**Visit note: bench gluing cells**

The customer runs rows of bench cells that assemble and glue small housings. They operate the machines themselves and pay for every repair. They want a four-axis SCARA assembly robot arm on its own stand, with their dispensing valve fitted. With other buyers we expect 1,000 a year.

**Work**
- Reach 600 mm; payload 6 kg, tool included.
- Stations lie around it through 240°. The nozzle works from 20 to 185 mm above the bench and must turn a full circle in one go.
- At least 4.5 m/s across the bench and 1 m/s up and down, also while turning.
- Return to a taught point within ±0.05 mm.
- Two shifts, dry hall. Grease on a glued face scraps the part.

**Fit**
- Bench pad 250 × 210 mm with six M10 threads: two rows 160 mm apart, 95 mm pitch. Cables may leave behind.
- Guard roof 1,100 mm above the bench.
- At most 35 kg with stand and tool, so that two fitters can carry it.
- Our existing cabinet drives it: 230 V, 800 W.
- At the arm they need one 6 mm and two 4 mm air lines at 6 bar, and 15 signal wires.
- Their valve: 0.3 kg, 254 mm long, 22 mm round where it is gripped, held 12° off vertical. Its hoses must not swing outside the arm.

**Stopping and repair**
- When power fails, the loaded tool must not sink. Staff must be able to free it by hand.
- It must know its position after a weekend switched off. Anything used up for that is changed from outside.
- Their fitters change any motor or belt on site within half a shift, with ordinary hand keys, and reset the axes without measuring equipment.

**Money**
Works cost below 4,500 euros, without the cabinet. We are a builder of small handling machines. Moulds or dies can be paid for on a handful of pieces only, and assembly is by hand at benches.

The designer's answer:

## What 6 kg at 600 mm asks of the joints

Both arm hinges are vertical, so gravity loads their bearings and not their motors. The motors only accelerate. Stretched out, the payload has 6 × 0.6² = 2.2 kg m² about the shoulder; I estimate the arm at as much again.

The links are 325 and 275 mm. With both hinges at 330°/s (5.76 rad/s), the tip moves at 5.76 × (0.600 + 0.275) = 5.0 m/s.

## Choices that shape the arm

| Choice | Taken | Alternative | Why it loses |
|---|---|---|---|
| Hinge reducers | strain wave, 80:1 | planetary | 3 arcmin of backlash is 0.5 mm at 600 mm |
| Elbow motor | on the elbow | in the base, with a belt | saves 1 kg × 0.325² = 0.1 kg m² of 4.4, and adds belt stretch |
| Lift and turn | one hollow quill with screw nut and spline nut | roll motor on a lifting carriage | adds a guide, a moving motor and a flexing cable |
| Wires past the joints | free conduit over the arm | through hollow joints | needs hollow reducers and motors set aside, which works against the cost aim |
| Large bodies | die cast | milled from solid | the base alone starts as a 20 kg block |

## Four motors rated at 800 W together

They are rated at 400, 200, 100 and 100 W.

- **Shoulder:** 1.27 N m × 80, less losses, gives 70 N m rated; the peak is held to 178 N m for the reducer. 178 / 4.4 = 40 rad/s², so full speed takes 0.14 s. The motor turns at 330 × 80 / 6 = 4,400 rpm.
- **Elbow:** 35 N m rated, 96 N m peak. The payload asks 6 × 0.275² = 0.45 kg m², and the arm nearly as much (estimate).
- **Lift:** payload, quill and fittings weigh about 70 N. The drive gives 125 N rated and 250 N peak. With 20 mm lead and a 1.5:1 belt, 1,100 mm/s needs 4,950 rpm of the motor's 5,000.
- **Roll:** 4.5 N m rated, 13 N m peak, through belts of 5:1 and 3.2:1. At the peak the second belt pulls 13 / 0.0382 = 340 N, so it is 15 mm wide. The countershaft's double-row bearing is rated at 10.1 kN.

Each hinge turns on its reducer's cross-roller bearing alone. A turned flange centres motor and reducer on each other, so the castings needn't. O-rings and a lip seal keep the grease in.

Stop screws catch the hinges at ±136° and ±152°, with a urethane ring at each contact. Collars with rubber washers end the quill's stroke.

## A quill that must not sink

The quill is 20 mm across with a 14 mm bore, through which the user leads the valve's hoses. It sinks if either nut turns, so both small motors have a 0.38 N m brake. The lift's must hold 70 × 0.02 / (2π × 1.5) = 0.15 N m, the roll's about a tenth of that. A button on the arm asks the controller to lift the brakes while it is held.

Turning the quill alone would screw it through its nut, so the lift motor turns along. At full roll speed this takes 469 rpm and leaves 1,007 mm/s of lift.

## Wires over the elbow

The conduit rises behind the column and enters the arm's top plate. It carries three motor cables, three encoder cables, the user cable, the leads of brakes, lamp and button, an earth wire and three air tubes: a 15.6 mm bundle, loose and greased in a 19 mm bore. A bracket behind each gland takes the pull.

Its free length is 874 mm between ends 375 and 644 mm above the bench. Even folded straight up it reaches only (874 + 375 + 644) / 2 + 13 = 960 mm.

A lithium cell keeps the encoders' turn counts. It sits under a screw cap on the rear panel and is changed with the cabinet on, whose 5 V feeds the encoders meanwhile.

## Pieces, and what their making asks

At 1,000 a year, three casting dies and two moulds use up the handful of tools. Pressure dies would cost more than this volume repays. Small pieces come from sheet, bar and tube.

| Pieces | Material | Process and its demands |
|---|---|---|
| Base, inner link, arm frame | aluminium A356 | gravity die cast, milled, painted; draft, and stock on the seats |
| Cover, turret cap | ABS V0 | injection moulded; 2.5 and 2 mm walls, open below |
| Motor flanges, nut housing, tool flange, tool hanger | aluminium 6061-T6 | turned, then milled or drilled |
| Three large pulleys | aluminium 6061-T6 | cut from toothed bar, so without rims; the small pulleys guide the belts |
| Idler carrier, tool plate, valve holder, stand plates | aluminium 6061-T6 | milled from bar or plate |
| Motor plates, bearing retainer | mild steel S235 | laser cut, the plates bent; zinc plated |
| Plate legs, top plate, panel, conduit plate, cable brackets, board tray | steel DC01 | laser cut, bent where needed; zinc plated |
| Link caps | aluminium 5052-H32 | laser cut, painted |
| Countershaft | steel C45 | turned, keyway milled |
| Stop collars, setting ring | stainless steel 303 | turned; the collars also slit |
| Stop rings; quill bumpers | TPU; rubber NBR | sawn from tube; cut from strip |
| Battery board | FR4 | circuit board |

Motors, reducers, quill with nuts, belts, small pulleys, glands and connectors are bought.

The stand is five bolted 20 mm aluminium plates, 200 mm high. The same plates in steel would weigh 8.2 × 7.85 / 2.7 = 24 kg, too much beside a 20 kg robot.

## Building and repairing it

1. Make up the shoulder drive, lower it into the base and screw it from below, then bolt the base to its stand.
2. Add the inner link, the elbow reducer, the arm frame and the elbow motor.
3. Fit the spline nut, countershaft, roll belts and roll motor.
4. Make up the quill with its screw nut, housing and lift belt on the bench, and lower it in. Add the lift motor.
5. Fit the top plate with its harness, and plug the motors while the arm is open. Then come cover, rear panel, collars and tool.

For service the cover slides up the conduit. Slotted mounts and jack screws tension the belts. Zero slots bring the hinges back to the right motor turn by eye: one turn parts them by at least 3.6 mm, so the wrong one shows. The exact zeros then come from the setting seat on the stand's top plate.

## Check against the brief

- **Reach, payload:** 325 + 275 = 600 mm, met. 6 kg is within the drives' torque; the shoulder reducer's tilting load, 250 × 0.6 = 150 N m at the lift's peak plus the arm's weight, must be checked against its maker's limit before release, and both reducers confirmed by test.
- **Stations:** ±133°, 266° in all for 240°; met.
- **Nozzle height:** 7 to 207 mm for 20 to 185; met.
- **Full circle:** ±360°; met.
- **Speed:** 5.0 m/s across for 4.5; met. 1.007 m/s vertically at full roll speed, less than 1% over; the maker must confirm the motor's 5,000 rpm, or the lift's belt ratio must change.
- **±0.05 mm:** to be tested. At the bottom of its stroke the quill stands 254 mm out of its nut and bends about 0.004 mm per newton, so it needs time to settle.
- **Two shifts:** to be tested. At the range ends I estimate 210° of twist in the conduit and a 66 mm flexing radius, harsher than usual. This stays open until a longer conduit, for which the roof has room, or cables made for it are chosen; the reducers' life is to be worked out too.
- **Grease:** to be tested. The reducers are sealed, but the quill's grooves are open: a wiper and a catch ring below the spline nut must be added before release.
- **Pad and bolts:** 226 × 186 mm foot on 250 × 210 mm and the six threads; met. The top plate's ear overhangs the pad by 53 mm, 180 mm above the bench and behind the stations' 240°; the customer has yet to say if there is room.
- **Guard roof:** at most 960 of 1,100 mm, the valve's free hoses apart; met.
- **Mass:** 20 + 8.4 + 0.7 = 29.1 kg by estimate, of 35; met.
- **Supply:** 230 V, met. 800 W isn't shown: the motors' ratings add up to that at the shafts, without losses or the 15 W of brakes, lamp and encoders. Short peaks lie higher, 178 × 5.76 = 1,025 W at the shoulder alone. The cycle's draw must be worked out, the drives limited to suit, and both tested on the cabinet.
- **Air and signals:** one 6 mm and two 4 mm ports, and a 15-pin socket; met.
- **Valve:** 22 mm bore at 12°; met. Its hoses run inside the quill, but loop freely above it and below the hanger's window; missed there. A guide over the quill and a clip on the hanger must hold them. The quill's top climbs from 586 to 786 mm and turns both ways. So it has to be worked out how the guide takes up 200 mm of hose in the 314 mm left under the roof, and where the clip lets the hoses bend to the valve. The tool sweeps an 80 mm radius, so the controller must keep it off the inner link and stand.
- **Power failure, release by hand:** brakes hold 0.38 against 0.15 N m; met as long as all three belts are whole. A torn one drops the tool: the manual has the belts looked over every three months and renewed every two years, or at the first crack, and the tool propped before a belt or small motor comes off. An endurance run is to confirm these spans. The customer must be asked if the risk left may stay; else each nut needs its own brake. The arm's button works only through the live cabinet, so a release box comes with each robot and hangs at the cell: a 24 V battery and a hold-down button, with a hood like the main plug's. With the cabinet switched off it takes that plug's place and feeds both brakes, 2 × 0.25 = 0.5 A; release is met once that box is designed. A button stuck down can't keep the brakes open in work, since the robot runs only with its own plug back. The tool must be held meanwhile; how fast it sinks is to be tested.
- **Position kept:** 60 h at under 1 mA take less than 0.06 of the cell's roughly 2.4 Ah; it is changed from outside, with the cabinet on; met.
- **Repair in half a shift:** to be tested. For the shoulder motor the arm must come off and the base leave its stand; belts round the quill need the quill lifted out. If that takes over four hours, the motor needs a mount that lets it out downward. Hex keys and 7 and 8 mm spanners are enough; met.
- **Reset without measuring equipment:** the marks bring hinges and roll back to the right motor turn. Within that turn the eye isn't enough: 0.1 mm at the shoulder's marks makes about 1 mm at the tool, against 0.05 mm at a taught point, and the lift would need a gauge. So an ear of the stand's top plate carries a ring and a dowel, onto which the tool flange is lowered once the hanger is off. The arm can reach them in one pose only, whose four readings are stored at the works. The ring lets the flange sit 0.01 mm off either way, so 0.02 mm between works and site, 177 mm from the shoulder's axis; at full reach that makes 0.02 × 600 / 177 = 0.07 mm, a miss. A tapered ring without play must replace it. What friction leaves twisted in the reducers comes on top; to be tested.
- **Cost:** not costed; quotes for bought parts and castings must be added up against the 4,500 euros before release. Die casting, sheet without press tools, toothed bar and plain reducers serve it.

The model that follows has no hose guide, hose clip, quill wiper, catch ring, tapered setting ring or release box yet. I hold back its release until they are in it.

design.py (build123d, millimetres) builds the pieces and their assembly, and ends with product, the parts list, where each made piece names the folder of its shop programs. Its other words: bodies: what moves as one, the first standing still; joins: how the copies of a body hold; joints: a tree, each at 0 in the pose drawn; stops: copies that meet at the end of a range; couples: gears, screws, belts and cables; order: each copy with the way it comes from, and how far; show: about six seconds of the product at work; stands: false if it is held, hung or bolted down; mounted: what a wall, door or bench holds; yearly: how many are made in a year; spec: the ratings, loads, sizes and flows of such a product; drives: what moves each axis; tools: tool points with their payload; unit: two parts of one bought reducer or screw; harnesses: wires and cables with their ends, holds and runs, cut to length. Part 1 of 4:

FILE: design.py
"""Four-axis SCARA robot, 600 mm reach, on a pedestal, with a tilted dispensing valve."""
import functools
import math
from typing import NamedTuple

from build123d import *


UP, DOWN, AHEAD, BACK, LEFT, RIGHT = (0, 0, 1), (0, 0, -1), (1, 0, 0), (-1, 0, 0), (0, 1, 0), (0, -1, 0)
ON, UNDER = (Align.CENTER, Align.CENTER, Align.MIN), (Align.CENTER, Align.CENTER, Align.MAX)
PITCH = {3: 0.5, 4: 0.7, 5: 0.8, 8: 1.25, 10: 1.5}  # ISO 261
CLEARANCE = {3: 3.4, 4: 4.5, 5: 5.5, 8: 9}  # ISO 273, medium
COUNTERBORE = {3: 6, 4: 8, 5: 10, 8: 15}
CLINCH_HOLE, STANDOFF_HOLE = 5.4, 4.2  # self-clinching M4 nut and M3 standoff
LEAD_IN = 0.5
PILOT_PLAY = 0.02  # comes off each spigot
STOCK = 1.5  # on the machined faces of castings
CAST_FILLET = 2
ZERO_SLOT = 2  # wide and deep; the slots of a joint line up at its zero, and one motor turn parts them by 3.6 or more


class Holes(NamedTuple):
    """Like holes: their mouths, and the way that these face."""
    at: list
    out: tuple
    d: float
    depth: float
    kind: str = "drill"
    through: bool = True
    bore: tuple = ()  # counterbore: diameter, depth
    sink: float = 0  # countersink diameter


def tapped(at, out, m, depth, through=False):
    return Holes(at, out, m, depth, "tap", through)


def clear(at, out, m, depth, sunk=0):
    return Holes(at, out, CLEARANCE[m], depth, bore=(COUNTERBORE[m], sunk) if sunk else ())


def polar(r, angle, *z):
    return (r * math.cos(math.radians(angle)), r * math.sin(math.radians(angle)), *z)


def bolt_circle(d, count, z, start=0, x=0):
    return [(x + u, v, z) for u, v in (polar(d / 2, start + 360 * k / count) for k in range(count))]


def both_sides(xs, y, z):
    return [(x, side * y, z) for x in xs for side in (1, -1)]


def at_height(holes, z, x=0):
    return [(p[0] + x, p[1], z) for p in holes.at]


# ---------------------------------------------------------------- axes and pose
INNER_LENGTH, OUTER_LENGTH = 325, 275
SHOULDER_ANGLE, ELBOW_ANGLE = 41, -110
ROLL_ANGLE = 90 - SHOULDER_ANGLE - ELBOW_ANGLE
SHOULDER_RANGE, ELBOW_RANGE, ROLL_RANGE, STROKE = 133, 150, 360, 200
SHOULDER_STOP, ELBOW_STOP = 136, 152
LIFT_LEFT = 85
OVERTRAVEL = 3  # the controller ends the stroke this far short of each bumper
LIFT_STOPS = (LIFT_LEFT - STROKE - OVERTRAVEL, LIFT_LEFT + OVERTRAVEL)
REDUCTION, SCREW_LEAD = 80, 20


# ---------------------------------------------------------------- bought drive units
class Motor(NamedTuple):
    side: float
    corners: float
    length: float
    flange: float
    pilot: float
    pilot_length: float
    circle: float
    screw: int
    shaft: float
    shaft_length: float
    shoulder: float
    shoulder_z: float
    rotor: float
    bearing: float
    brake: float = 0  # length of the built-in brake


SHOULDER_MOTOR = Motor(60, 80, 106, 8, 50, 3, 70, 5, 14, 30, 17, 4, 30, 30)  # 400 W
ELBOW_MOTOR = SHOULDER_MOTOR._replace(length=84)  # 200 W
QUILL_MOTOR = Motor(40, 54, 101, 5, 30, 2.5, 46, 4, 8, 25, 10, 5, 19, 19, 18)  # 100 W with brake, for lift and roll
ENCODER_LENGTH, SOCKET_HEIGHT, SOCKET_DEPTH, SOCKET_Y, SHAFT_FLAT, MOTOR_BEARING_WIDTH = 24, 9, 6, (-8, 6.5), 0.5, 7
BRAKE_D, BRAKE_DISC = 34, (28, 4)
END_WASHER, END_THREAD = (20, 4.3, 2), 11  # an M4 screw in a shaft's end draws the hub onto its shoulder


class Reducer(NamedTuple):
    """Hat-type strain wave unit; z runs from the circular spline's face to the flexspline's brim."""
    spline: float
    spline_height: float
    teeth: float
    race: float
    outside: float
    length: float
    spline_circle: float
    output_circle: float
    screw: int


SIZE_25 = Reducer(85, 12, 63, 86, 110, 37, 77, 102, 4)
SIZE_20 = Reducer(70, 11, 51, 71, 90, 33.5, 62, 84, 3)
BRIM, CUP_WALL, GENERATOR_HUB, GENERATOR_SCREW_Z, GENERATOR_TOP = 3, 0.8, 26, 13, 17


class Stage(NamedTuple):
    """Toothed belt stage. sunk: pitch line above the pulley's tips; groove: depth, root radius and tip radius."""
    pitch: float
    small: int
    large: int
    length: float
    width: float
    sunk: float
    groove: tuple
    back: float

    def pitch_d(self, teeth):
        return teeth * self.pitch / math.pi

    def tip_d(self, teeth):
        return round(self.pitch_d(teeth) - 2 * self.sunk, 2)

    @property
    def centres(self):
        free = self.length - (self.small + self.large) * self.pitch / 2
        return round((free + math.sqrt(free ** 2 - 2 * self.pitch_d(self.large - self.small) ** 2)) / 4, 1)


LIFT_STAGE = Stage(5, 20, 30, 390, 9, 0.57, (2, 1.5, 0.5), 1.6)  # 5GT; 250 N of thrust pull 35 N
FIRST_STAGE = Stage(3, 16, 80, 348, 9, 0.38, (1.2, 0.9, 0.25), 1.2)  # 3GT; pulls 42 N rated and 125 N at the peak
SECOND_STAGE = LIFT_STAGE._replace(small=15, large=48, length=350, width=15)  # 5GT, good for 420 N; pulls 118 N rated and 340 N at the peak
GROOVE_FLARE = 10  # degrees a flank
PULLEY_RIM, PULLEY_PLAY, PULLEY_HUB, PULLEY_HUB_LENGTH = 1, 0.5, 16, 8

# ---------------------------------------------------------------- base; x ahead, z from the foot
BASE_RADIUS, BASE_REAR, BASE_HEIGHT, BASE_CORNER, BASE_EDGE, BASE_DRAFT = 67, 150, 164, 10, 5, 1
BASE_WALL, BASE_REAR_WALL = 8, 10
COLUMN_RADIUS, COLUMN_HEIGHT = 63, 194
COLUMN_WALL, SHELF_Z, SHELF_THICK, SHELF_BORE, SHELF_FACED = 6, 182, 10, 85, 107
LEDGE_Z, LEDGE_ANGLE, LEDGE_EDGE = 128, 45, 3  # the slanted ledge round the column
FOOT_FRONT, FOOT_REAR, FOOT_WIDTH, FOOT_HEIGHT, FOOT_CORNER = 42, 153, 172, 12, 6
FOOT_PATTERN, FOOT_MIDDLE, FOOT_LAND_Y, FOOT_FILLET, FOOT_DRAFT = 150, -45, 68, 1.6, 3
NOTCH_X, NOTCH_HEIGHT = 63, 3
PANEL_X, PANEL_Z, PANEL_SIZE, PANEL_THICK, PANEL_CORNER = -146.5, 84, (108, 132), 2, 6
WINDOW_SIZE, WINDOW_CORNER, PANEL_GAP = (90, 112), 10, 0.5
PANEL_SCREWS = [(u, v) for u in (-48, 48) for v in (-60, 60)]
CONDUIT_X, CONDUIT_WAY, CONDUIT_PLATE = -121, (46, 38), (42, 68, 2)
TRAY_X, TRAY_SIZE, TRAY_CORNER, TRAY_RECESS = -80, (60, 146, 3), 6, 3.5
EARTH_RIB_X, EARTH_RIB_THICK, EARTH_RIB_Z, EARTH_Y, EARTH_PITCH, EARTH_LAND = -126, 8, 104, 37, 11, 6  # rib behind the window, faced and left bare
STOP_SCREW, STOP_HEAD, STOP_THREAD, SHOULDER_STOP_RADIUS = 10, 16, 22, 78
STOP_RING, STOP_HEIGHT, STOP_BOSS_Z, STOP_BOSS_WIDTH = 28, 10, 184, 31
STOP_RING_BORE = STOP_HEAD - 0.4  # stretched over the screw's head
STOP_BOSS_ANGLE = SHOULDER_STOP + 2 * math.degrees(math.asin((STOP_RING + STOP_HEAD) / 4 / SHOULDER_STOP_RADIUS))
FLANGE_WEB, FLANGE_LIP, SHOULDER_FLANGE_D, ELBOW_FLANGE_D = 14, 4, 108, 92  # motor flanges
FLANGE_PLAY = 0.1  # in its casting; the reducer is centred on the motor by the flange alone
O_RING_CORD, O_RING_SEAT, O_RING_GROOVE = 1.5, 1.15, 2  # squeezed 23%

FOOT_HOLES = clear(both_sides((FOOT_MIDDLE - FOOT_PATTERN / 2, FOOT_MIDDLE + FOOT_PATTERN / 2), FOOT_PATTERN / 2, FOOT_HEIGHT), UP, 8, FOOT_HEIGHT)
FOOT_DOWELS = Holes(both_sides((-20,), FOOT_PATTERN / 2, 0), DOWN, 6, 7, "ream", False)
FOOT_DOWEL_HOLE = FOOT_DOWELS._replace(at=FOOT_DOWELS.at[:1])  # 6 H7, places the base
FOOT_DOWEL_SLOT = Pos(FOOT_DOWELS.at[1]) * SlotCenterToCenter(2, FOOT_DOWELS.d + PILOT_PLAY, rotation=90)  # points at the hole, and sets the heading only
SHELF_HOLES = clear(bolt_circle(97, 8, SHELF_Z, 22.5), UP, 5, SHELF_THICK)
BASE_STOP_HOLES = tapped([polar(SHOULDER_STOP_RADIUS, side * STOP_BOSS_ANGLE, STOP_BOSS_Z) for side in (1, -1)], UP, STOP_SCREW, STOP_BOSS_Z - BASE_HEIGHT + BASE_WALL, True)
BASE_CONDUIT_HOLES = tapped(both_sides((CONDUIT_X - 11, CONDUIT_X + 11), 27, BASE_HEIGHT), UP, 4, BASE_WALL, True)
BASE_PANEL_HOLES = tapped([(PANEL_X, -u, PANEL_Z + v) for u, v in PANEL_SCREWS], BACK, 4, BASE_REAR_WALL, True)
BASE_TRAY_HOLES = tapped(both_sides((TRAY_X - 20, TRAY_X + 20), 63, TRAY_RECESS), DOWN, 3, 6)
BASE_EARTH_HOLES = tapped([(EARTH_RIB_X, EARTH_Y, EARTH_RIB_Z + EARTH_LAND + k * EARTH_PITCH) for k in range(3)], BACK, 4, EARTH_RIB_THICK + 1, True)
BASE_ZERO = [(0, y, COLUMN_HEIGHT - ZERO_SLOT) for y in (SHOULDER_FLANGE_D / 2 - ZERO_SLOT, COLUMN_RADIUS)]  # ends of the slot's floor

SHOULDER_FLANGE_BASE = tapped(at_height(SHELF_HOLES, 0), DOWN, 5, FLANGE_WEB + FLANGE_LIP, True)
FLANGE_MOTOR_HOLES = tapped(bolt_circle(SHOULDER_MOTOR.circle, 4, 0, 45), DOWN, 5, 9)
SHOULDER_FLANGE_SPLINE = clear([p for k, p in enumerate(bolt_circle(SIZE_25.spline_circle, 16, 0)) if k % 4 != 2], DOWN, 4, FLANGE_WEB, 5)
ELBOW_FLANGE_SPLINE = clear(bolt_circle(SIZE_20.spline_circle, 16, 0, 11.25), DOWN, 3, FLANGE_WEB, 4)
ELBOW_FLANGE_FRAME = tapped([polar(40, 90 * k + a, 0) for k in range(4) for a in (-15, 15)], DOWN, 4, 12)


def bored(steps):
    """Inside profile (diameter, z) of steps (diameter, from, to), with a lead-in at both mouths."""
    points = [(d, z) for d, z0, z1 in steps for z in (z0, z1)]
    (d0, z0), (d1, z1) = points[0], points[-1]
    return [(d0 + 2 * LEAD_IN, z0), (d0, z0 + LEAD_IN), *points[1:-1], (d1, z1 - LEAD_IN), (d1 + 2 * LEAD_IN, z1)]


def stepped(steps):
    """Outside profile (diameter, z) of steps (diameter, from, to), chamfered at both ends."""
    points = [(d, z) for d, z0, z1 in steps for z in (z0, z1)]
    (d0, z0), (d1, z1) = points[0], points[-1]
    return [(d0 - 2 * LEAD_IN, z0), (d0, z0 + LEAD_IN), *points[1:-1], (d1, z1 - LEAD_IN), (d1 - 2 * LEAD_IN, z1)]


def o_ring_bore(reducer):
    return reducer.teeth + 2


def brim_ring_bore(reducer):
    return reducer.race + 4


def flange_profile(d, reducer):
    top, seat = FLANGE_WEB + FLANGE_LIP, FLANGE_WEB - O_RING_SEAT
    return (stepped([(d - FLANGE_PLAY, 0, top)]),
            bored([(SHOULDER_MOTOR.pilot + 2 * O_RING_GROOVE, 0, O_RING_SEAT), (SHOULDER_MOTOR.pilot, O_RING_SEAT, seat),
                   (o_ring_bore(reducer) + 2 * O_RING_CORD, seat, FLANGE_WEB), (reducer.spline, FLANGE_WEB, top)]))


SHOULDER_FLANGE, ELBOW_FLANGE = flange_profile(SHOULDER_FLANGE_D, SIZE_25), flange_profile(ELBOW_FLANGE_D, SIZE_20)

# rear panel; u to the right and v up, seen from behind
MAIN_AT, MAIN_CUTOUT, MAIN_FLANGE, MAIN_HOLES, HOOD_SIZE = (-21, -5), (35, 62), (43, 93, 4), (32, 83), (43, 73, 50)  # heavy-duty connector, size 10B
MAIN_HEIGHT, MAIN_BACK, MAIN_ROW, MAIN_PITCH, HOOD_GLAND_V, HOOD_GLAND = 24, 4, 7.5, 4.5, 17, 18
MAIN_EARTH_V, MAIN_EARTH = 27.5, (8, 5, 4)  # screw terminal of the earth contact, which makes first and breaks last
MAIN_SCREWS = [(MAIN_AT[0] + a * MAIN_HOLES[0] / 2, MAIN_AT[1] + b * MAIN_HOLES[1] / 2) for a in (-1, 1) for b in (-1, 1)]
PANEL_DSUB, PANEL_AIR, PANEL_EARTH, PANEL_CELL = (14, 4), [(34, -10), (34, 10), (34, 30)], (14, 44), (27, -39)
DSUB_CUTOUT, DSUB_HOLES, DSUB_BACK = (27.5, 11), 33.3, 7  # D-sub 15, IEC 60807
AIR_PORTS = [(6, 14), (4, 12), (4, 12)]  # tube and bulkhead thread
AIR_BACK = 14
CONDUIT_BORE, FITTING_THREAD, FITTING_HEX, FITTING_HEIGHT, FITTING_BACK = 19, 25, 34, 28, 11  # M25 x 1.5; the base's gland is low, so that the link passes over it
GLAND_HEIGHT, GLAND_NECK, GLAND_HEX, GLAND_CORNERS, GLAND_NUT_Z, GLAND_DOME = 42, 31, 36, 40, (17, 35), 4  # the arm's gland, with a domed cap nut
CONDUIT_D, CONDUIT_SEAT_Z, TOP_FITTING_X = 25.7, 4, 6
BRACKET_THICK, BRACKET_EYE, BRACKET_WIDTH, BRACKET_REACH, BRACKET_SLANT, BRACKET_LENGTH = 2, 34, 16, 21, 45, 32  # cable bracket under each gland's nut
TRUNK_D, TIE_Z, TIE_SLOT, TIE_PITCH = 17, -25, (6, 3), 8  # the bundle that is tied to it
BOARD_SIZE, BOARD_Y, BOARD_HOLES, STANDOFF_LENGTH = (56, 76, 1.6), -14, (48, 68), 8
CELL_D, CELL_LENGTH, CELL_TOP = 14.5, 50.5, 11  # AA, IEC 60086; it stands out of its holder once the cap is off
CELL_THREAD, CELL_THREAD_LENGTH, CELL_FLANGE, CELL_NECK, CELL_BACK, CELL_CAP_D = 22, 10, (26, 2), (19, 5), 44, 23  # panel holder

# ---------------------------------------------------------------- pedestal; x ahead from the middle of the plates, z from each plate's underside
STAND_HEIGHT, STAND_THICK, STAND_PLATE, STAND_CORNER = 200, 20, (226, 186), 3
STAND_SIDE_LENGTH, STAND_WEB_WIDTH, STAND_WEB_X = 170, 80, 50
STAND_POST_HEIGHT = STAND_HEIGHT - 2 * STAND_THICK
STAND_SIDE_Y = (STAND_WEB_WIDTH + STAND_THICK) / 2
STAND_SCREW_INSET = 20


def upright_holes(length):
    reach = length / 2 - STAND_SCREW_INSET
    return [tapped([(-reach, 0, z), (reach, 0, z)], out, 8, 17) for z, out in ((STAND_POST_HEIGHT, UP), (0, DOWN))]


STAND_SCREWS = clear(both_sides([p[0] for p in upright_holes(STAND_SIDE_LENGTH)[0].at], STAND_SIDE_Y, STAND_THICK)
                     + both_sides((STAND_WEB_X,), STAND_WEB_WIDTH / 2 - STAND_SCREW_INSET, STAND_THICK), UP, 8, STAND_THICK, 9)
STAND_FOOT_HOLES = tapped(at_height(FOOT_HOLES, STAND_THICK, -FOOT_MIDDLE), UP, 8, STAND_THICK, True)
STAND_DOWELS = Holes(at_height(FOOT_DOWELS, STAND_THICK, -FOOT_MIDDLE), UP, FOOT_DOWELS.d - 0.03, 10, "ream", False)  # press fit
STAND_ANCHORS = Holes(both_sides((-95, 0, 95), 80, STAND_THICK), UP, 11, STAND_THICK)

# ---------------------------------------------------------------- inner link; x from shoulder to elbow, z from its underside
LINK_Z, LINK_HEIGHT, LINK_DRAFT = COLUMN_HEIGHT + 2, 50, 1.5
LINK_SHOULDER_RADIUS, LINK_ELBOW_RADIUS, LINK_TAIL, LINK_BEVEL = 68, 55, 16, (5, 11)
LINK_WALL, LINK_SKIN, LINK_RIB, LINK_RIBS = 7, 9, 6, (105, 145, 185, 225)
SHOULDER_CUP, ELBOW_CUP, CUP_WALLS, SEAT_DEPTH = 112, 91, 8, 6
ELBOW_RING_HEIGHT, ELBOW_GAP = 16, 2
ARM_Z = LINK_HEIGHT + ELBOW_GAP + ELBOW_RING_HEIGHT
ELBOW_MOTOR_Z = FLANGE_WEB + FLANGE_LIP - ELBOW_RING_HEIGHT
ELBOW_SEAT_Z = ARM_Z + ELBOW_MOTOR_Z - FLANGE_WEB - SIZE_20.length
ELBOW_WELL, ELBOW_FACED, ELBOW_HEAD_Z, ELBOW_BOSS, ELBOW_BOSS_Z = 96, 94, 12.5, 44, 8
CAP_THICK, SHOULDER_CAP_D, ELBOW_CAP_D, CAP_GAP = 1.5, 114, 94, 0.5
ELBOW_STOP_RADIUS, LINK_STOP_BOSS = 63, 22

LINK_SHOULDER_HOLES = clear(bolt_circle(SIZE_25.output_circle, 12, LINK_HEIGHT - CAP_THICK), UP, 4, LINK_HEIGHT - CAP_THICK - SIZE_25.length, 4.5)
LINK_ELBOW_HOLES = clear(bolt_circle(SIZE_20.output_circle, 12, ELBOW_HEAD_Z, x=INNER_LENGTH), DOWN, 3, ELBOW_SEAT_Z - ELBOW_HEAD_Z)
SHOULDER_CAP_HOLES = tapped(bolt_circle(84, 4, LINK_HEIGHT - CAP_THICK, 45), UP, 3, 6)
ELBOW_CAP_HOLES = tapped(bolt_circle(30, 3, ELBOW_BOSS_Z, x=INNER_LENGTH), DOWN, 3, 6)
LINK_SHOULDER_STOP = tapped([(SHOULDER_STOP_RADIUS, 0, 0)], DOWN, STOP_SCREW, STOP_THREAD)
LINK_ELBOW_STOP = tapped([(INNER_LENGTH - ELBOW_STOP_RADIUS, 0, LINK_HEIGHT)], UP, STOP_SCREW, STOP_THREAD)
ELBOW_MARKS = Holes([(0, ELBOW_FLANGE_D / 2, ELBOW_MOTOR_Z + z) for z in (5, 10)], LEFT, 2.5, 2, through=False)  # zero mark on the elbow ring
LINK_SHOULDER_ZERO = [(0, y, ZERO_SLOT) for y in (SHOULDER_CUP / 2 - ZERO_SLOT, LINK_SHOULDER_RADIUS + ZERO_SLOT)]  # over the base's slot
LINK_ELBOW_ZERO = [(INNER_LENGTH, y, LINK_HEIGHT - ZERO_SLOT) for y in (SIZE_20.outside / 2 - ZERO_SLOT, LINK_ELBOW_RADIUS)]  # under the ring's mark

# ---------------------------------------------------------------- outer arm; x from elbow to quill, z from the frame's underside
FRAME_REAR_RADIUS, FRAME_NOSE_RADIUS, FRAME_HEIGHT, FRAME_DRAFT, FRAME_LUG = 56, 63, 39, 1.5, 7
FRAME_WALL, FRAME_FLOOR, PAD_Z, PAD_FRONT, MOTOR_WINDOW = 5, 4.5, 12, 47, 62
NOSE_D, NOSE_LENGTH, NOSE_CONE_D, NOSE_CONE_LENGTH, NOSE_BORE = 55, 38, 70, 9, 44
NOSE_CORE_Z, NOSE_CORE_DRAFT = -27, 18  # cored blind, so that the wall grows toward the riser on the tip; drilled through afterwards
NOSE_ZERO = [(OUTER_LENGTH + x, 0, ZERO_SLOT - NOSE_LENGTH) for x in (NOSE_BORE / 2 - ZERO_SLOT, NOSE_D / 2 + ZERO_SLOT)]  # the quill's flat faces it
STOP_LUG_X, STOP_LUG_HEIGHT = (48, 72), 16
HEEL_X, HEEL_WIDTH, HEEL_HEIGHT = -64, 9, 16  # the step at the foot of the rear lug
IDLER_X = OUTER_LENGTH - SECOND_STAGE.centres
ROLL_MOTOR_X = IDLER_X - FIRST_STAGE.centres
LIFT_MOTOR_X = OUTER_LENGTH - LIFT_STAGE.centres
RAIL_Y, RAIL_Z, RAIL_WIDTH, BOSS_D = 40, 27, 10, 12
PLATE_THICK, PLATE_REAR, PLATE_FRONT, PLATE_WIDTH, PLATE_LUG, PLATE_SLOT_X, SLOT_TRAVEL, JACK_Z = 4, 22, 29, 92, 18, 12, 4, 13
POST_FLATS, POST_HEIGHT, POST_STUD, POST_THREAD, POST_SEAT = 8, 35, 8, 10, (12, 2)  # hexagon spacer M5
TENSION_NUT = 3.2  # ISO 4032 M4, locks each tension screw
CARRIER_Y, CARRIER_Z, CARRIER_HUB, CARRIER_DROP, CARRIER_LIP = 48, 20, 40, 9, (27, 1.5)
CARRIER_REAR, CARRIER_END, CARRIER_NOSE, CARRIER_CORNER = (-21, 14), (10, 54), (31, 10), 6  # corners of its outline
IDLER_BEARING, IDLER_INNER_RING, IDLER_SHIM = (12, 32, 15.9), 17.2, (16, 10.1, 1)  # 3201, C = 10.1 kN
IDLER_SEAT, IDLER_JOURNAL = IDLER_BEARING[1] - 0.02, IDLER_BEARING[0] + 0.005  # 32 N7, tight up to 70 C, and 12 k5
IDLER_BEARING_Z = CARRIER_Z - CARRIER_DROP + CARRIER_LIP[1]
RETAINER_D, RETAINER_BORE, RETAINER_THICK, RETAINER_CIRCLE, RETAINER_NIP = 50, 29, 1.5, 42, 0.2  # clamps the outer ring onto the lip; the belts lift one side with 235 N at the peak
CARRIER_THICK = round(IDLER_BEARING_Z + IDLER_BEARING[2] - RETAINER_NIP - CARRIER_Z, 1)
LEG_X, LEG_Y, LEG_WIDTH, LEG_THICK, LEG_FLANGE, LEG_SCREW_X, LEG_SCREW_Y = 47, 36, 26, 3, 16, 7, 10
LEG_TIES = (50, 88, 108)  # heights of the tie bridges
FRAME_EARTH_X, FRAME_EARTH_Y, FRAME_EARTH_ANGLE = 27, 45, 68  # on the legs' faced seats, which are left bare
RING_D, RING_BORE, RING_Z, RING_FLAT, NUT_SEAT_Z, NUT_BORE_Z = 100, 76, 27, 48, 14, -2
NUT_RING, NUT_FLANGE, NUT_FLANGE_THICK, NUT_RING_LENGTH, NUT_CIRCLE = 56, 72, 6, 21, 64  # ball screw spline 2020
NUT_BODY, NUT_TAIL, NUT_SPIGOT, NUT_PULLEY_CIRCLE, NUT_NECK = 43.5, 36, 25, 33.5, 12
SPLINE_NUT_LENGTH, SCREW_NUT_LENGTH, SCREW_NUT_Z = 56, 44, 58.5
SPLINE_NUT_Z = NUT_SEAT_Z + NUT_FLANGE_THICK + NUT_NECK
HOUSING_D, HOUSING_BORE, HOUSING_MOUTH, HOUSING_ROOF, HOUSING_WINDOW, HOUSING_PILOT = 98, 82, 50, 8, 76, 2
HOUSING_SPIGOT = HOUSING_BORE - 0.1  # the quill is run through its stroke before the housing is screwed tight on it
HOUSING_SEAT = SCREW_NUT_Z + NUT_NECK - RING_Z
HOUSING_HEIGHT, RING_TOP = HOUSING_SEAT + HOUSING_PILOT, RING_Z + HOUSING_PILOT
FIRST_BELT_Z, LIFT_BELT_Z = 7.5, 48.5  # lower edges
SECOND_BELT_Z = IDLER_BEARING_Z + IDLER_BEARING[2] + IDLER_SHIM[2] + PULLEY_RIM + PULLEY_PLAY
IDLER_PULLEY_Z, IDLER_PULLEY_WIDTH, IDLER_WEB, IDLER_WELL, IDLER_PILOT = 6, 12, 3, 62, 10
ROLL_PULLEY_WIDTH, ROLL_PULLEY_WELL, LIFT_PULLEY_WIDTH = 16, 1.5, 11
COUNTERSHAFT_LENGTH, COUNTERSHAFT_SEAT, PINION_BORE = 37, 19, 10
KEY_SIZE, KEY_SEAT, KEY_WAY, KEY_Z = (14, 3), 1.8, 1.4, 28  # DIN 6885 A 3 x 3 x 14
LIFT_MOTOR_Z = RAIL_Z - POST_SEAT[1] + POST_HEIGHT + PLATE_THICK

COVER_REAR_RADIUS, COVER_NOSE_HALF, COVER_TOP, COVER_DRAFT, COVER_EDGE, COVER_FLANGE = 47, 57, 171, 1.5, 6, 3
COVER_WALL, COVER_HOLE, COVER_GAP, COVER_SPOT = 2.5, 5.2, 1, 7.8
COVER_FILLET = COVER_WALL / 2  # in every inside corner
COVER_FRONT, COVER_FRONT_LEAN, COVER_SHOULDER = 292, 4, 30  # where the flanks run into the turret
TURRET_RADIUS, TURRET_DRAFT, TURRET_LEAN, TURRET_Z, TURRET_SLOPE, TURRET_HOLE = 54.5, 1.8, 0.7, 199, 13, 37
CAP_BASE, CAP_TOP, CAP_HEIGHT, CAP_SHIFT, CAP_SLOPE, CAP_EDGE, CAP_HOLE = (50.5, 49.3), (45, 43.5), 15, -4.5, 4, 3, 40
CAP_WALL, CAP_BOSS, CAP_PILOT, CAP_CIRCLE = 2, 6, 2.3, 62
CAP_GATE_X, COVER_GATE = CAP_WALL / 2 - CAP_BASE[0], (OUTER_LENGTH - 5, 1 - FRAME_NOSE_RADIUS)  # under the rims
GATE_POCKET = (10, 0.8)  # in the turret's roof and in the frame's rim, for the vestiges of these gates
TOP_PLATE_X, TOP_PLATE_SIZE, TOP_PLATE_CORNER, TOP_PLATE_REAR_CORNER = 36, (132, 72, 2), 6, 30
TOP_PLATE_Z = COVER_TOP - TOP_PLATE_SIZE[2]
LAMP_AT, LAMP_D, LAMP_HEIGHT, LAMP_THREAD = (38, 12), 26, 12, 16
BUTTON_AT, BUTTON_THREAD, SWITCH_BACK, TOP_EARTH = (38, -12), 12, 18, (22, -25)
LAMP_SOCKET, BUTTON_SOCKET = (6.6, 7.5, 5), (5.5, 6.2, 4.5)  # JST XA 2 and JST PA 2
TOP_DSUB, TOP_AIR = (81, 20), [(62, 0), (72, -20), (91, -20)]
LEG_HEIGHT = TOP_PLATE_Z - RAIL_Z
FLANK_SCREW_X, FLANK_SCREW_Y = 119, 55

COVER_HOLES = tapped([(3 - FRAME_REAR_RADIUS, 0, FRAME_HEIGHT), (OUTER_LENGTH + FRAME_NOSE_RADIUS - 3, 0, FRAME_HEIGHT), *both_sides((FLANK_SCREW_X,), FLANK_SCREW_Y, FRAME_HEIGHT)], UP, 4, 9)
FRAME_ELBOW_HOLES = clear(at_height(ELBOW_FLANGE_FRAME, PAD_Z), UP, 4, PAD_Z - ELBOW_MOTOR_Z)
ROLL_PLATE_HOLES = tapped(both_sides((ROLL_MOTOR_X - PLATE_SLOT_X, ROLL_MOTOR_X + PLATE_SLOT_X), RAIL_Y, RAIL_Z), UP, 5, 10)
POST_HOLES = tapped(both_sides((LIFT_MOTOR_X - PLATE_SLOT_X, LIFT_MOTOR_X + PLATE_SLOT_X), RAIL_Y, RAIL_Z), UP, 5, 12)._replace(bore=POST_SEAT)
FRAME_LEG_HOLES = tapped(both_sides((LEG_X - LEG_SCREW_X, LEG_X + LEG_SCREW_X), LEG_Y + LEG_SCREW_Y, RAIL_Z), UP, 4, 10)
FRAME_CARRIER_HOLES = tapped(both_sides((IDLER_X,), CARRIER_Y, CARRIER_Z), UP, 5, 12.5)
CARRIER_JACK_HOLE = tapped([(CARRIER_NOSE[0], 0, CARRIER_THICK / 2)], AHEAD, 4, 11.5)
CARRIER_RETAINER_HOLES = tapped([polar(RETAINER_CIRCLE / 2, a, CARRIER_THICK) for a in (-130, -22, 22, 130)], UP, 3, 5.2)  # their heads stand clear of the belt
FRAME_EARTH_HOLES = tapped(both_sides((FRAME_EARTH_X,), FRAME_EARTH_Y, RAIL_Z), UP, 4, 10)
FRAME_NUT_HOLES = tapped(bolt_circle(NUT_CIRCLE, 6, NUT_SEAT_Z, x=OUTER_LENGTH), UP, 4, 8)
HOUSING_HOLES = clear([polar((HOUSING_D + HOUSING_BORE) / 4, a, HOUSING_HEIGHT) for a in (-105, -35, 35, 105)], UP, 4, HOUSING_HEIGHT)
HOUSING_NUT_HOLES = tapped(bolt_circle(NUT_CIRCLE, 6, HOUSING_SEAT), UP, 4, HOUSING_ROOF, True)
FRAME_HOUSING_HOLES = tapped(at_height(HOUSING_HOLES, RING_Z, OUTER_LENGTH), UP, 4, 11)
PLATE_MOTOR_HOLES = tapped(bolt_circle(QUILL_MOTOR.circle, 4, PLATE_THICK, 45), UP, 4, PLATE_THICK, True)
PLATE_JACK_HOLES = tapped(both_sides((PLATE_FRONT,), RAIL_Y, JACK_Z), AHEAD, 4, PLATE_THICK, True)
LEG_FOOT_HOLES = clear([(s * LEG_SCREW_X, LEG_SCREW_Y, 0) for s in (-1, 1)], DOWN, 4, LEG_THICK)
LEG_TOP_HOLES = tapped([(s * LEG_SCREW_X, LEG_THICK - LEG_SCREW_Y, LEG_HEIGHT) for s in (-1, 1)], UP, 3, LEG_THICK, True)
TOP_PLATE_SCREWS = both_sides((LEG_X - LEG_SCREW_X, LEG_X + LEG_SCREW_X), LEG_Y + LEG_THICK - LEG_SCREW_Y, COVER_TOP)
IDLER_PULLEY_HOLES = Holes(bolt_circle(20, 4, 0, 45), DOWN, CLEARANCE[3], IDLER_WEB, sink=6.7)
COUNTERSHAFT_HOLES = tapped(IDLER_PULLEY_HOLES.at, DOWN, 3, 3, True)
COUNTERSHAFT_END_HOLE = tapped([(0, 0, COUNTERSHAFT_LENGTH)], UP, 4, END_THREAD)
MOTOR_END_HOLE = tapped([(0, 0, SHOULDER_MOTOR.shaft_length)], UP, 4, END_THREAD)
ROLL_PULLEY_HOLES = clear(bolt_circle(NUT_PULLEY_CIRCLE, 6, ROLL_PULLEY_WIDTH), UP, 3, ROLL_PULLEY_WIDTH - ROLL_PULLEY_WELL, 3.5)
LIFT_PULLEY_HOLES = clear(bolt_circle(NUT_PULLEY_CIRCLE, 6, LIFT_PULLEY_WIDTH), UP, 3, LIFT_PULLEY_WIDTH, 3.5)

NUT_HOUSING = (stepped([(HOUSING_D, 0, HOUSING_HEIGHT)]),
               bored([(HOUSING_BORE, 0, HOUSING_SEAT - HOUSING_ROOF), (HOUSING_MOUTH, HOUSING_SEAT - HOUSING_ROOF, HOUSING_SEAT), (NUT_FLANGE, HOUSING_SEAT, HOUSING_HEIGHT)]))
IDLER_PULLEY = (stepped([(FIRST_STAGE.tip_d(FIRST_STAGE.large), 0, IDLER_PULLEY_WIDTH)]), bored([(IDLER_PILOT, 0, IDLER_WEB), (IDLER_WELL, IDLER_WEB, IDLER_PULLEY_WIDTH)]))
ROLL_PULLEY = (stepped([(SECOND_STAGE.tip_d(SECOND_STAGE.large), 0, ROLL_PULLEY_WIDTH)]), bored([(IDLER_WELL, 0, ROLL_PULLEY_WELL), (NUT_SPIGOT, ROLL_PULLEY_WELL, ROLL_PULLEY_WIDTH)]))
LIFT_PULLEY = (stepped([(LIFT_STAGE.tip_d(LIFT_STAGE.large), 0, LIFT_PULLEY_WIDTH)]), bored([(NUT_SPIGOT, 0, LIFT_PULLEY_WIDTH)]))
COUNTERSHAFT = (stepped([(IDLER_PILOT - PILOT_PLAY, -2.5, 0), (26, 0, 3), (16.5, 3, 3.5), (IDLER_JOURNAL, 3.5, COUNTERSHAFT_SEAT - 1),
                         (PINION_BORE - PILOT_PLAY / 2, COUNTERSHAFT_SEAT, COUNTERSHAFT_LENGTH)]), [])

# ---------------------------------------------------------------- quill and tool; z from the quill's lower end
QUILL_D, QUILL_BORE, QUILL_END, QUILL_FLAT, QUILL_FLAT_Z, BALL_GROOVE = 20, 14, 38, 1, (5, 33), 3  # end 20 h7 with a flat
COLLAR_D, COLLAR_HEIGHT, COLLAR_SLIT, COLLAR_SCREW_X, COLLAR_SEAT, BUMPER_THICK = 32, 10, 1.5, 13, 4, 3
BUMPER_D, BUMPER_BORE = COLLAR_D - 2, QUILL_D - 0.4  # stretched over the quill
BALL_RADIUS, BALL_D, BALL_PITCH = QUILL_D / 2 + 0.4, BALL_GROOVE - 0.02, 3.2  # the balls of both nuts run on this radius, and stand 1.1 deep in the quill's grooves
SPLINE_GROOVES = [polar(BALL_RADIUS, angle) for angle in (65, 115, 245, 295)]  # from end to end, so that the quill slides into its nut
SPLINE_BALLS, SCREW_BALLS = 15, 38  # loaded, in each spline groove and in the helix; the peaks of 13 N m and 250 N put 21 N and 7 N on each
SCREW_TURNS, SCREW_START, SCREW_RUN_OUT = 15, 20, 5  # the helix starts at this angle, and runs out so far past the upper end
CIRCLIP_GROOVE, CIRCLIP_THICK, QUILL_STUB = 19, 1.2, 3.5  # DIN 471 20 x 1.2 backs the upper collar
QUILL_Z = SPLINE_NUT_Z - SPLINE_NUT_LENGTH - LIFT_STOPS[1] - BUMPER_THICK - COLLAR_HEIGHT - QUILL_END
CIRCLIP_Z = SCREW_NUT_Z + SCREW_NUT_LENGTH - LIFT_STOPS[0] + BUMPER_THICK + COLLAR_HEIGHT - QUILL_Z
QUILL_LENGTH = CIRCLIP_Z + QUILL_STUB
SCREW_START_Z = QUILL_LENGTH + SCREW_RUN_OUT - SCREW_TURNS * SCREW_LEAD
SLEEVE_D, TOOL_FLANGE_D, TOOL_FLANGE_THICK, TOOL_FLANGE_Z = 34, 50, 8, -11
SLEEVE_CUT_Z, SLEEVE_SAW, SLEEVE_SCREW_Y, SLEEVE_SCREW_Z, SLEEVE_SEAT = 5, 25, 13, (14, 30), 5.5  # the sleeve is slit at the back and clamps the quill
SLEEVE_SAW_Y, SLEEVE_SAW_Z = (QUILL_D + SLEEVE_SAW) / 2 - 1, SLEEVE_CUT_Z + 5  # where the slitting saw stops
HANGER_PAD, HANGER_BLADE, HANGER_LENGTH = 8, (30, 12), 68
HANGER_PILOT, HANGER_SPIGOT, HANGER_DOWEL_Y = 22, 3, -16
HOSE_WINDOW, HOSE_WINDOW_Z = (18, 16), -18  # the user's hoses come down the quill and leave the blade here
TOOL_PLATE_X, TOOL_PLATE_Z, TOOL_PLATE_HEIGHT, TOOL_PLATE_THICK = (-36, 66), -58, 50, 6
VALVE_X, VALVE_TILT, VALVE_D = 30, 12, 22
HOLDER_THICK, HOLDER_LIP = 32, 7
VALVE = [(0, -124), (5, -124), (14, -60), (17, -60), (17, -46), (21, -45), (21, -34), (18, -33), (18, -28), (VALVE_D - 0.05, -27), (VALVE_D - 0.05, 28.5),
         (25, 28.5), (25, 58), (23, 59), (23, 62), (26, 63), (26, 128), (24, 130), (0, 130)]
VALVE_PORTS = (68, 123)

STOP_COLLAR = (stepped([(COLLAR_D, 0, COLLAR_HEIGHT)]), bored([(QUILL_D, 0, COLLAR_HEIGHT)]))
TOOL_FLANGE = (stepped([(TOOL_FLANGE_D, TOOL_FLANGE_Z, TOOL_FLANGE_Z + TOOL_FLANGE_THICK), (SLEEVE_D, TOOL_FLANGE_Z + TOOL_FLANGE_THICK, QUILL_END)]),
               bored([(HANGER_PILOT, TOOL_FLANGE_Z, TOOL_FLANGE_Z + HANGER_SPIGOT + 0.5), (QUILL_BORE, TOOL_FLANGE_Z + HANGER_SPIGOT + 0.5, 0), (QUILL_D, 0, QUILL_END)]))
TOOL_FLANGE_HOLES = clear(bolt_circle(42, 4, TOOL_FLANGE_Z, 45), DOWN, 4, TOOL_FLANGE_THICK)
TOOL_FLANGE_DOWEL = Holes([(0, HANGER_DOWEL_Y, TOOL_FLANGE_Z)], DOWN, 4, 5, "ream", False)  # 4 H7
HANGER_DOWEL = Holes(at_height(TOOL_FLANGE_DOWEL, 0), UP, TOOL_FLANGE_DOWEL.d - 0.02, HANGER_PAD + 1, "ream")  # press fit
SETTING_AT, SETTING_EAR = (-75, -130), TOOL_FLANGE_D + 6  # seat on the stand's top plate that takes the tool flange, without its hanger, to set all four zeros
SETTING_BORE = Holes([(*SETTING_AT, STAND_THICK)], UP, HANGER_PILOT - 2 * PILOT_PLAY, STAND_THICK, "ream")  # press fit
SETTING_DOWEL = HANGER_DOWEL._replace(at=[(SETTING_AT[0], SETTING_AT[1] + HANGER_DOWEL_Y, STAND_THICK)], depth=8, through=False)
SETTING_RING = (stepped([(HANGER_PILOT - PILOT_PLAY, 0, STAND_THICK + HANGER_SPIGOT)]), bored([(QUILL_BORE, 0, STAND_THICK + HANGER_SPIGOT)]))  # the user's hoses hang through it
SLEEVE_CLAMP_HOLES = tapped([(SLEEVE_SEAT, SLEEVE_SCREW_Y, z) for z in SLEEVE_SCREW_Z], AHEAD, 4, SLEEVE_SEAT + SLEEVE_SCREW_Y, True)
SLEEVE_HOLES = tapped([(SLEEVE_D / 2, 0, z) for z in (10, 28)], AHEAD, 5, 8, True)
HANGER_PAD_HOLES = tapped(at_height(TOOL_FLANGE_HOLES, 0), UP, 4, HANGER_PAD, True)
TOOL_PLATE_HANGER = clear(both_sides((-9, 9), 16, TOOL_PLATE_THICK), UP, 4, TOOL_PLATE_THICK)
TOOL_PLATE_SPARE = tapped([(-26, v, TOOL_PLATE_THICK) for v in (-4, -18)], UP, 5, TOOL_PLATE_THICK, True)
TOOL_PLATE_HOLDER = tapped(both_sides((57,), 15, TOOL_PLATE_THICK), UP, 4, TOOL_PLATE_THICK, True)
HANGER_BLADE_HOLES = tapped([(u, -HANGER_BLADE[1] / 2, TOOL_PLATE_Z - TOOL_FLANGE_Z + v) for u, v, _ in TOOL_PLATE_HANGER.at], RIGHT, 4, HANGER_BLADE[1], True)
PLATE_TO_HOLDER = Rot(0, 0, VALVE_TILT) * Pos(-VALVE_X, 0)  # the holder's Y is the valve's axis
HOLDER_HOLES = clear([tuple((PLATE_TO_HOLDER * Pos(p)).position) for p in at_height(TOOL_PLATE_HOLDER, HOLDER_THICK)], UP, 4, HOLDER_THICK, 8)
HOLDER_SET_LENGTH, HOLDER_SPOT = 12, (10, 18)
HOLDER_SET_HOLE = tapped([(VALVE_D / 2 + HOLDER_SET_LENGTH, 0, HOLDER_THICK / 2)], AHEAD, 5, HOLDER_SET_LENGTH + 1, True)


# ================================================================ features
def cut(*groups):
    """Drills, taps and reams hole groups in the part under way."""
    for h in groups:
        with Locations([Plane(p, z_dir=h.out).location for p in h.at]):
            Cylinder(h.d / 2, h.depth, align=UNDER, mode=Mode.SUBTRACT)
            if not h.through:
                Cylinder(core_size(h) / 2, core_depth(h), align=UNDER, mode=Mode.SUBTRACT)
            if h.bore:
                Cylinder(h.bore[0] / 2, h.bore[1], align=UNDER, mode=Mode.SUBTRACT)
            if h.sink:
                Cone(0, h.sink / 2, h.sink / 2, align=UNDER, mode=Mode.SUBTRACT)


def core_size(h):
    return {"drill": h.d, "tap": h.d - PITCH.get(h.d, 0), "ream": round(h.d - 0.2, 1)}[h.kind]


def core_depth(h):
    return h.depth + {"drill": 0, "tap": 2 * PITCH.get(h.d, 0), "ream": 1}[h.kind]


def turned(outside, inside=(), mode=Mode.ADD):
    """Revolves a profile of (diameter, z) about Z."""
    back = list(inside)[::-1] or [(0, z) for d, z in (outside[-1], outside[0]) if d]
    with BuildSketch(Plane.XZ, mode=Mode.PRIVATE) as section:
        Polygon(*[(d / 2, z) for d, z in [*outside, *back]], align=None)
    revolve(section.sketch, Axis.Z, mode=mode)


def disc(d, z0, z1, x=0, y=0, mode=Mode.ADD):
    with Locations((x, y, z0)):
        Cylinder(d / 2, z1 - z0, align=ON, mode=mode)


def bore(d, z0, z1, x=0, y=0):
    disc(d, z0, z1, x, y, Mode.SUBTRACT)


def ring(outside, inside, z0, z1):
    turned([(outside, z0), (outside, z1)], [(inside, z0), (inside, z1)])


def lead_in(d, z, out, x=0):
    with Locations(Plane((x, 0, z), z_dir=out).location):
        Cone(d / 2, d / 2 + LEAD_IN, LEAD_IN, align=UNDER, mode=Mode.SUBTRACT)


def zero_slot(ends, out):
    start, end = map(Vector, ends)
    with Locations(Plane((start + end) / 2, x_dir=end - start, z_dir=out).location):
        Box((end - start).length, ZERO_SLOT, ZERO_SLOT, align=ON, mode=Mode.SUBTRACT)


def drafted(sketch, z0, z1, draft, mode=Mode.ADD):
    """Extrudes a plan from z0 to z1, narrowing on the way."""
    for face in sketch.faces():
        face = face if face.normal_at().Z * (z1 - z0) > 0 else -face
        extrude(Pos(0, 0, z0) * face, abs(z1 - z0), taper=draft, mode=mode)


def boss(d, z0, z1, draft, places=((0, 0),), mode=Mode.ADD):
    """Round bosses or cores, d across at z0, that narrow toward z1."""
    with Locations([Plane((p[0], p[1], z0), z_dir=(0, 0, z1 - z0)).location for p in places]):
        Cone(d / 2, d / 2 - abs(z1 - z0) * math.tan(math.radians(draft)), abs(z1 - z0), align=ON, mode=mode)


def edges_at(part, z):
    return [e for e in part.edges() if all(abs(e.position_at(t).Z - z) < 1e-3 for t in (0, 0.5, 1))]


def hexagon(flats, z0, z1, mode=Mode.ADD):
    with BuildSketch(Plane.XY.offset(z0), mode=Mode.PRIVATE) as plan:
        RegularPolygon(flats / 2, 6, major_radius=False)
    extrude(plan.sketch, z1 - z0, mode=mode)


def oblong(size, corner, at=(0, 0)):
    with BuildSketch(mode=Mode.PRIVATE) as plan:
        with Locations(at):
            RectangleRounded(size[0], size[1], corner)
    return plan.sketch


def two_arcs(x0, r0, x1, r1):
    """Two circles on the X axis and their common tangents."""
    angle = math.degrees(math.acos((r0 - r1) / (x1 - x0)))
    (u0, v0), (u1, v1) = polar(r0, angle), polar(r1, angle)
    with BuildSketch(mode=Mode.PRIVATE) as plan:
        with BuildLine():
            ThreePointArc((x0 + u0, v0), (x0 - r0, 0), (x0 + u0, -v0))
            Line((x0 + u0, -v0), (x1 + u1, -v1))
            ThreePointArc((x1 + u1, -v1), (x1 + r1, 0), (x1 + u1, v1))
            Line((x1 + u1, v1), (x0 + u0, v0))
        make_face()
    return plan.sketch


# ================================================================ base
def base_plan(radius, rear, corner):
    with BuildSketch(mode=Mode.PRIVATE) as plan:
        with BuildLine():
            ThreePointArc((0, -radius), (radius, 0), (0, radius))
            Polyline((0, radius), (-rear, radius), (-rear, -radius), (0, -radius))
        make_face()
        fillet(plan.vertices().group_by(Axis.X)[0], corner)
    return plan.sketch


LEDGE = Plane((0, 0, LEDGE_Z), z_dir=(math.sin(math.radians(LEDGE_ANGLE)), 0, math.cos(math.radians(LEDGE_ANGLE))))
PANEL_SEAT = Plane((PANEL_X, 0, PANEL_Z), x_dir=RIGHT, z_dir=BACK)
CONDUIT_OPENING = Pos(CONDUIT_X, 0, BASE_HEIGHT - BASE_WALL - 4) * SlotOverall(*CONDUIT_WAY, rotation=90)
PANEL_POCKET = oblong([s + 2 * PANEL_GAP for s in PANEL_SIZE], PANEL_CORNER + PANEL_GAP)
TRAY_POCKET = oblong([s + 2 * PANEL_GAP for s in TRAY_SIZE], TRAY_CORNER + PANEL_GAP, (TRAY_X, 0))
EARTH_FACE = Plane(BASE_EARTH_HOLES.at[1], x_dir=RIGHT, z_dir=BACK) * oblong((3 * EARTH_LAND, 2 * EARTH_PITCH + 3 * EARTH_LAND), 5.5, (EARTH_LAND / 2, -EARTH_LAND / 2))


def stop_bosses():
    """Each runs from its stop into the column, which takes the blow."""
    with BuildSketch(mode=Mode.PRIVATE) as plan:
        for side in (1, -1):
            with Locations(Rot(0, 0, side * STOP_BOSS_ANGLE) * Pos(COLUMN_RADIUS, 0)):
                SlotCenterToCenter(2 * (SHOULDER_STOP_RADIUS - COLUMN_RADIUS), STOP_BOSS_WIDTH)
    return plan.sketch


@functools.cache
def base_skin():
    with BuildPart() as part:
        drafted(base_plan(BASE_RADIUS, BASE_REAR, BASE_CORNER), -STOCK, BASE_HEIGHT, BASE_DRAFT)
        fillet(part.edges().group_by(Axis.Z)[-1], BASE_EDGE)
        split(bisect_by=LEDGE, keep=Keep.BOTTOM)
        fillet(part.faces().filter_by(LEDGE).edges(), LEDGE_EDGE)
        boss(2 * COLUMN_RADIUS, 0, COLUMN_HEIGHT + STOCK, BASE_DRAFT)
        drafted(oblong((FOOT_FRONT + FOOT_REAR, FOOT_WIDTH), FOOT_CORNER, ((FOOT_FRONT - FOOT_REAR) / 2, 0)), -STOCK, FOOT_HEIGHT + STOCK, FOOT_DRAFT)
        fillet([e for e in edges_at(part, FOOT_HEIGHT + STOCK) if abs(e.center().Y) < FOOT_LAND_Y and -BASE_REAR - 1 < e.center().X < FOOT_FRONT - 2], FOOT_FILLET)
        drafted(stop_bosses(), BASE_HEIGHT - 1, STOP_BOSS_Z, 3)
    return part.part


@functools.cache
def base_room():
    """The hollow for motor and wiring, open below; the shelf over it is cast shut and carries the riser"""
    rib = oblong((EARTH_RIB_THICK + 2 * STOCK + 1, BASE_RADIUS), 4, (EARTH_RIB_X + (EARTH_RIB_THICK - STOCK) / 2, EARTH_Y - EARTH_LAND - 1 + BASE_RADIUS / 2))
    with BuildPart() as part:
        drafted(base_plan(BASE_RADIUS - BASE_WALL, BASE_REAR - BASE_REAR_WALL, 7), -STOCK, BASE_HEIGHT - BASE_WALL, BASE_DRAFT)
        fillet(part.edges().group_by(Axis.Z)[-1], 3)
        split(bisect_by=LEDGE.offset(-BASE_WALL), keep=Keep.BOTTOM)
        boss(2 * (COLUMN_RADIUS - COLUMN_WALL), 0, SHELF_Z - SHELF_THICK - 1, BASE_DRAFT)
        drafted(rib, BASE_HEIGHT - BASE_WALL, EARTH_RIB_Z, BASE_DRAFT, Mode.SUBTRACT)
    return part.part


@functools.cache
def base_window():
    with BuildPart() as part:
        extrude(PANEL_SEAT.offset(5) * oblong(WINDOW_SIZE, WINDOW_CORNER).face().rotate(Axis.Y, 180), BASE_REAR_WALL + 6, taper=2)
    return part.part

@functools.cache
def base_body():
    with BuildPart() as part:
        add(base_skin())
        boss(SHOULDER_FLANGE_D - 2 * STOCK, COLUMN_HEIGHT + STOCK, SHELF_Z + STOCK, 3, mode=Mode.SUBTRACT)
        fillet(edges_at(part, SHELF_Z + STOCK), CAST_FILLET)
    return part.part


def make_base():
    with BuildPart() as part:
        add(base_body())
        add([base_room(), base_window()], mode=Mode.SUBTRACT)
        split(bisect_by=Plane.XY)
        split(bisect_by=Plane.XY.offset(COLUMN_HEIGHT), keep=Keep.BOTTOM)
        bore(SHOULDER_FLANGE_D, SHELF_Z, COLUMN_HEIGHT)
        lead_in(SHOULDER_FLANGE_D, COLUMN_HEIGHT, UP)
        bore(SHELF_BORE, SHELF_Z - SHELF_THICK, SHELF_Z)
        bore(SHELF_FACED, SHELF_Z - SHELF_THICK - 3, SHELF_Z - SHELF_THICK)
        extrude(TRAY_POCKET, TRAY_RECESS, mode=Mode.SUBTRACT)
        extrude(PANEL_SEAT * PANEL_POCKET, 5, mode=Mode.SUBTRACT)
        with Locations(both_sides((FOOT_MIDDLE,), FOOT_LAND_Y + 10, FOOT_HEIGHT)):
            Box(2 * FOOT_REAR, 20, STOCK + FOOT_FILLET, align=ON, mode=Mode.SUBTRACT)
        with Locations((NOTCH_X, 0, 0)):
            Box(10, FOOT_WIDTH, NOTCH_HEIGHT, align=(Align.MIN, Align.CENTER, Align.MIN), mode=Mode.SUBTRACT)
        extrude(CONDUIT_OPENING, BASE_WALL + 4, mode=Mode.SUBTRACT)
        extrude(EARTH_FACE, 2 * STOCK, mode=Mode.SUBTRACT)
        extrude(FOOT_DOWEL_SLOT, FOOT_DOWELS.depth, mode=Mode.SUBTRACT)
        zero_slot(BASE_ZERO, UP)
        cut(FOOT_HOLES, FOOT_DOWEL_HOLE, SHELF_HOLES, BASE_STOP_HOLES, BASE_CONDUIT_HOLES, BASE_PANEL_HOLES, BASE_TRAY_HOLES, BASE_EARTH_HOLES)
    return part.part


def make_shoulder_flange():
    with BuildPart() as part:
        turned(*SHOULDER_FLANGE)
        cut(SHOULDER_FLANGE_BASE, FLANGE_MOTOR_HOLES, SHOULDER_FLANGE_SPLINE)
    return part.part


def make_elbow_flange():
    with BuildPart() as part:
        turned(*ELBOW_FLANGE)
        cut(ELBOW_FLANGE_FRAME, FLANGE_MOTOR_HOLES, ELBOW_FLANGE_SPLINE, ELBOW_MARKS)
    return part.part


def pierce(d, places):
    with Locations([p[:2] for p in places]):
        Circle(d / 2, mode=Mode.SUBTRACT)


DSUB_PLACES = (Pos(PANEL_DSUB), Pos(TOP_DSUB) * Rot(0, 0, 90))


def user_ports(dsub, air, earth):
    """Openings for the D-sub, the three air bulkheads and the earth screw's nut."""
    with Locations(dsub):
        RectangleRounded(*DSUB_CUTOUT[::-1], 2, mode=Mode.SUBTRACT)
        pierce(3.2, [(0, side * DSUB_HOLES / 2) for side in (-1, 1)])
    for place, (_, thread) in zip(air, AIR_PORTS):
        pierce(thread + 0.4, [place])
    pierce(CLINCH_HOLE, [earth])


def make_connector_panel():
    with BuildPart() as part:
        with BuildSketch():
            RectangleRounded(*PANEL_SIZE, PANEL_CORNER)
            with Locations(MAIN_AT):
                RectangleRounded(*MAIN_CUTOUT, 2, mode=Mode.SUBTRACT)
            pierce(CLINCH_HOLE, MAIN_SCREWS)
            pierce(CLEARANCE[4], PANEL_SCREWS)
            pierce(CELL_THREAD + 0.3, [PANEL_CELL])
            user_ports(DSUB_PLACES[0], PANEL_AIR, PANEL_EARTH)
        extrude(amount=PANEL_THICK)
    return part.part


def make_conduit_plate():
    with BuildPart() as part:
        with BuildSketch():
            RectangleRounded(*CONDUIT_PLATE[:2], 5)
            pierce(FITTING_THREAD + 0.4, [(0, 0)])
            pierce(CLEARANCE[4], at_height(BASE_CONDUIT_HOLES, 0, -CONDUIT_X))
        extrude(amount=CONDUIT_PLATE[2])
    return part.part


BOARD_SCREWS = both_sides((-BOARD_HOLES[0] / 2, BOARD_HOLES[0] / 2), BOARD_HOLES[1] / 2, BOARD_SIZE[2])
TRAY_HOLES = Holes(at_height(BASE_TRAY_HOLES, 0, -TRAY_X), DOWN, CLEARANCE[3], TRAY_SIZE[2], sink=6.7)


def tray_blank():
    with BuildSketch(mode=Mode.PRIVATE) as plan:
        RectangleRounded(*TRAY_SIZE[:2], TRAY_CORNER)
        pierce(STANDOFF_HOLE, [(x, y + BOARD_Y) for x, y, _ in BOARD_SCREWS])
    return plan.sketch


def make_board_tray():
    with BuildPart() as part:
        extrude(tray_blank(), TRAY_SIZE[2])
        cut(TRAY_HOLES)
    return part.part


def make_battery_board():
    with BuildPart() as part:
        with BuildSketch():
            Rectangle(*BOARD_SIZE[:2])
            pierce(3.2, BOARD_SCREWS)
        extrude(amount=BOARD_SIZE[2])
    return part.part


def make_stop_ring():
    with BuildPart() as part:
        ring(STOP_RING, STOP_RING_BORE, 0, STOP_HEIGHT)
    return part.part


# ================================================================ pedestal
def stand_top_plan():
    """The plate with its ear for the setting seat, behind the stations' 240 degrees."""
    x, y = SETTING_AT
    with BuildSketch(mode=Mode.PRIVATE) as plan:
        add(oblong(STAND_PLATE, STAND_CORNER))
        with Locations((x, -STAND_PLATE[1] / 2)):
            SlotCenterToCenter(-2 * y - STAND_PLATE[1], SETTING_EAR, rotation=90)
        fillet([v for v in plan.vertices() if corner_angle(plan.face(), v) > 5], 5)
    return plan.sketch


def stand_plate(plan, *holes):
    with BuildPart() as part:
        extrude(plan, STAND_THICK)
        cut(STAND_SCREWS, *holes)
    return part.part
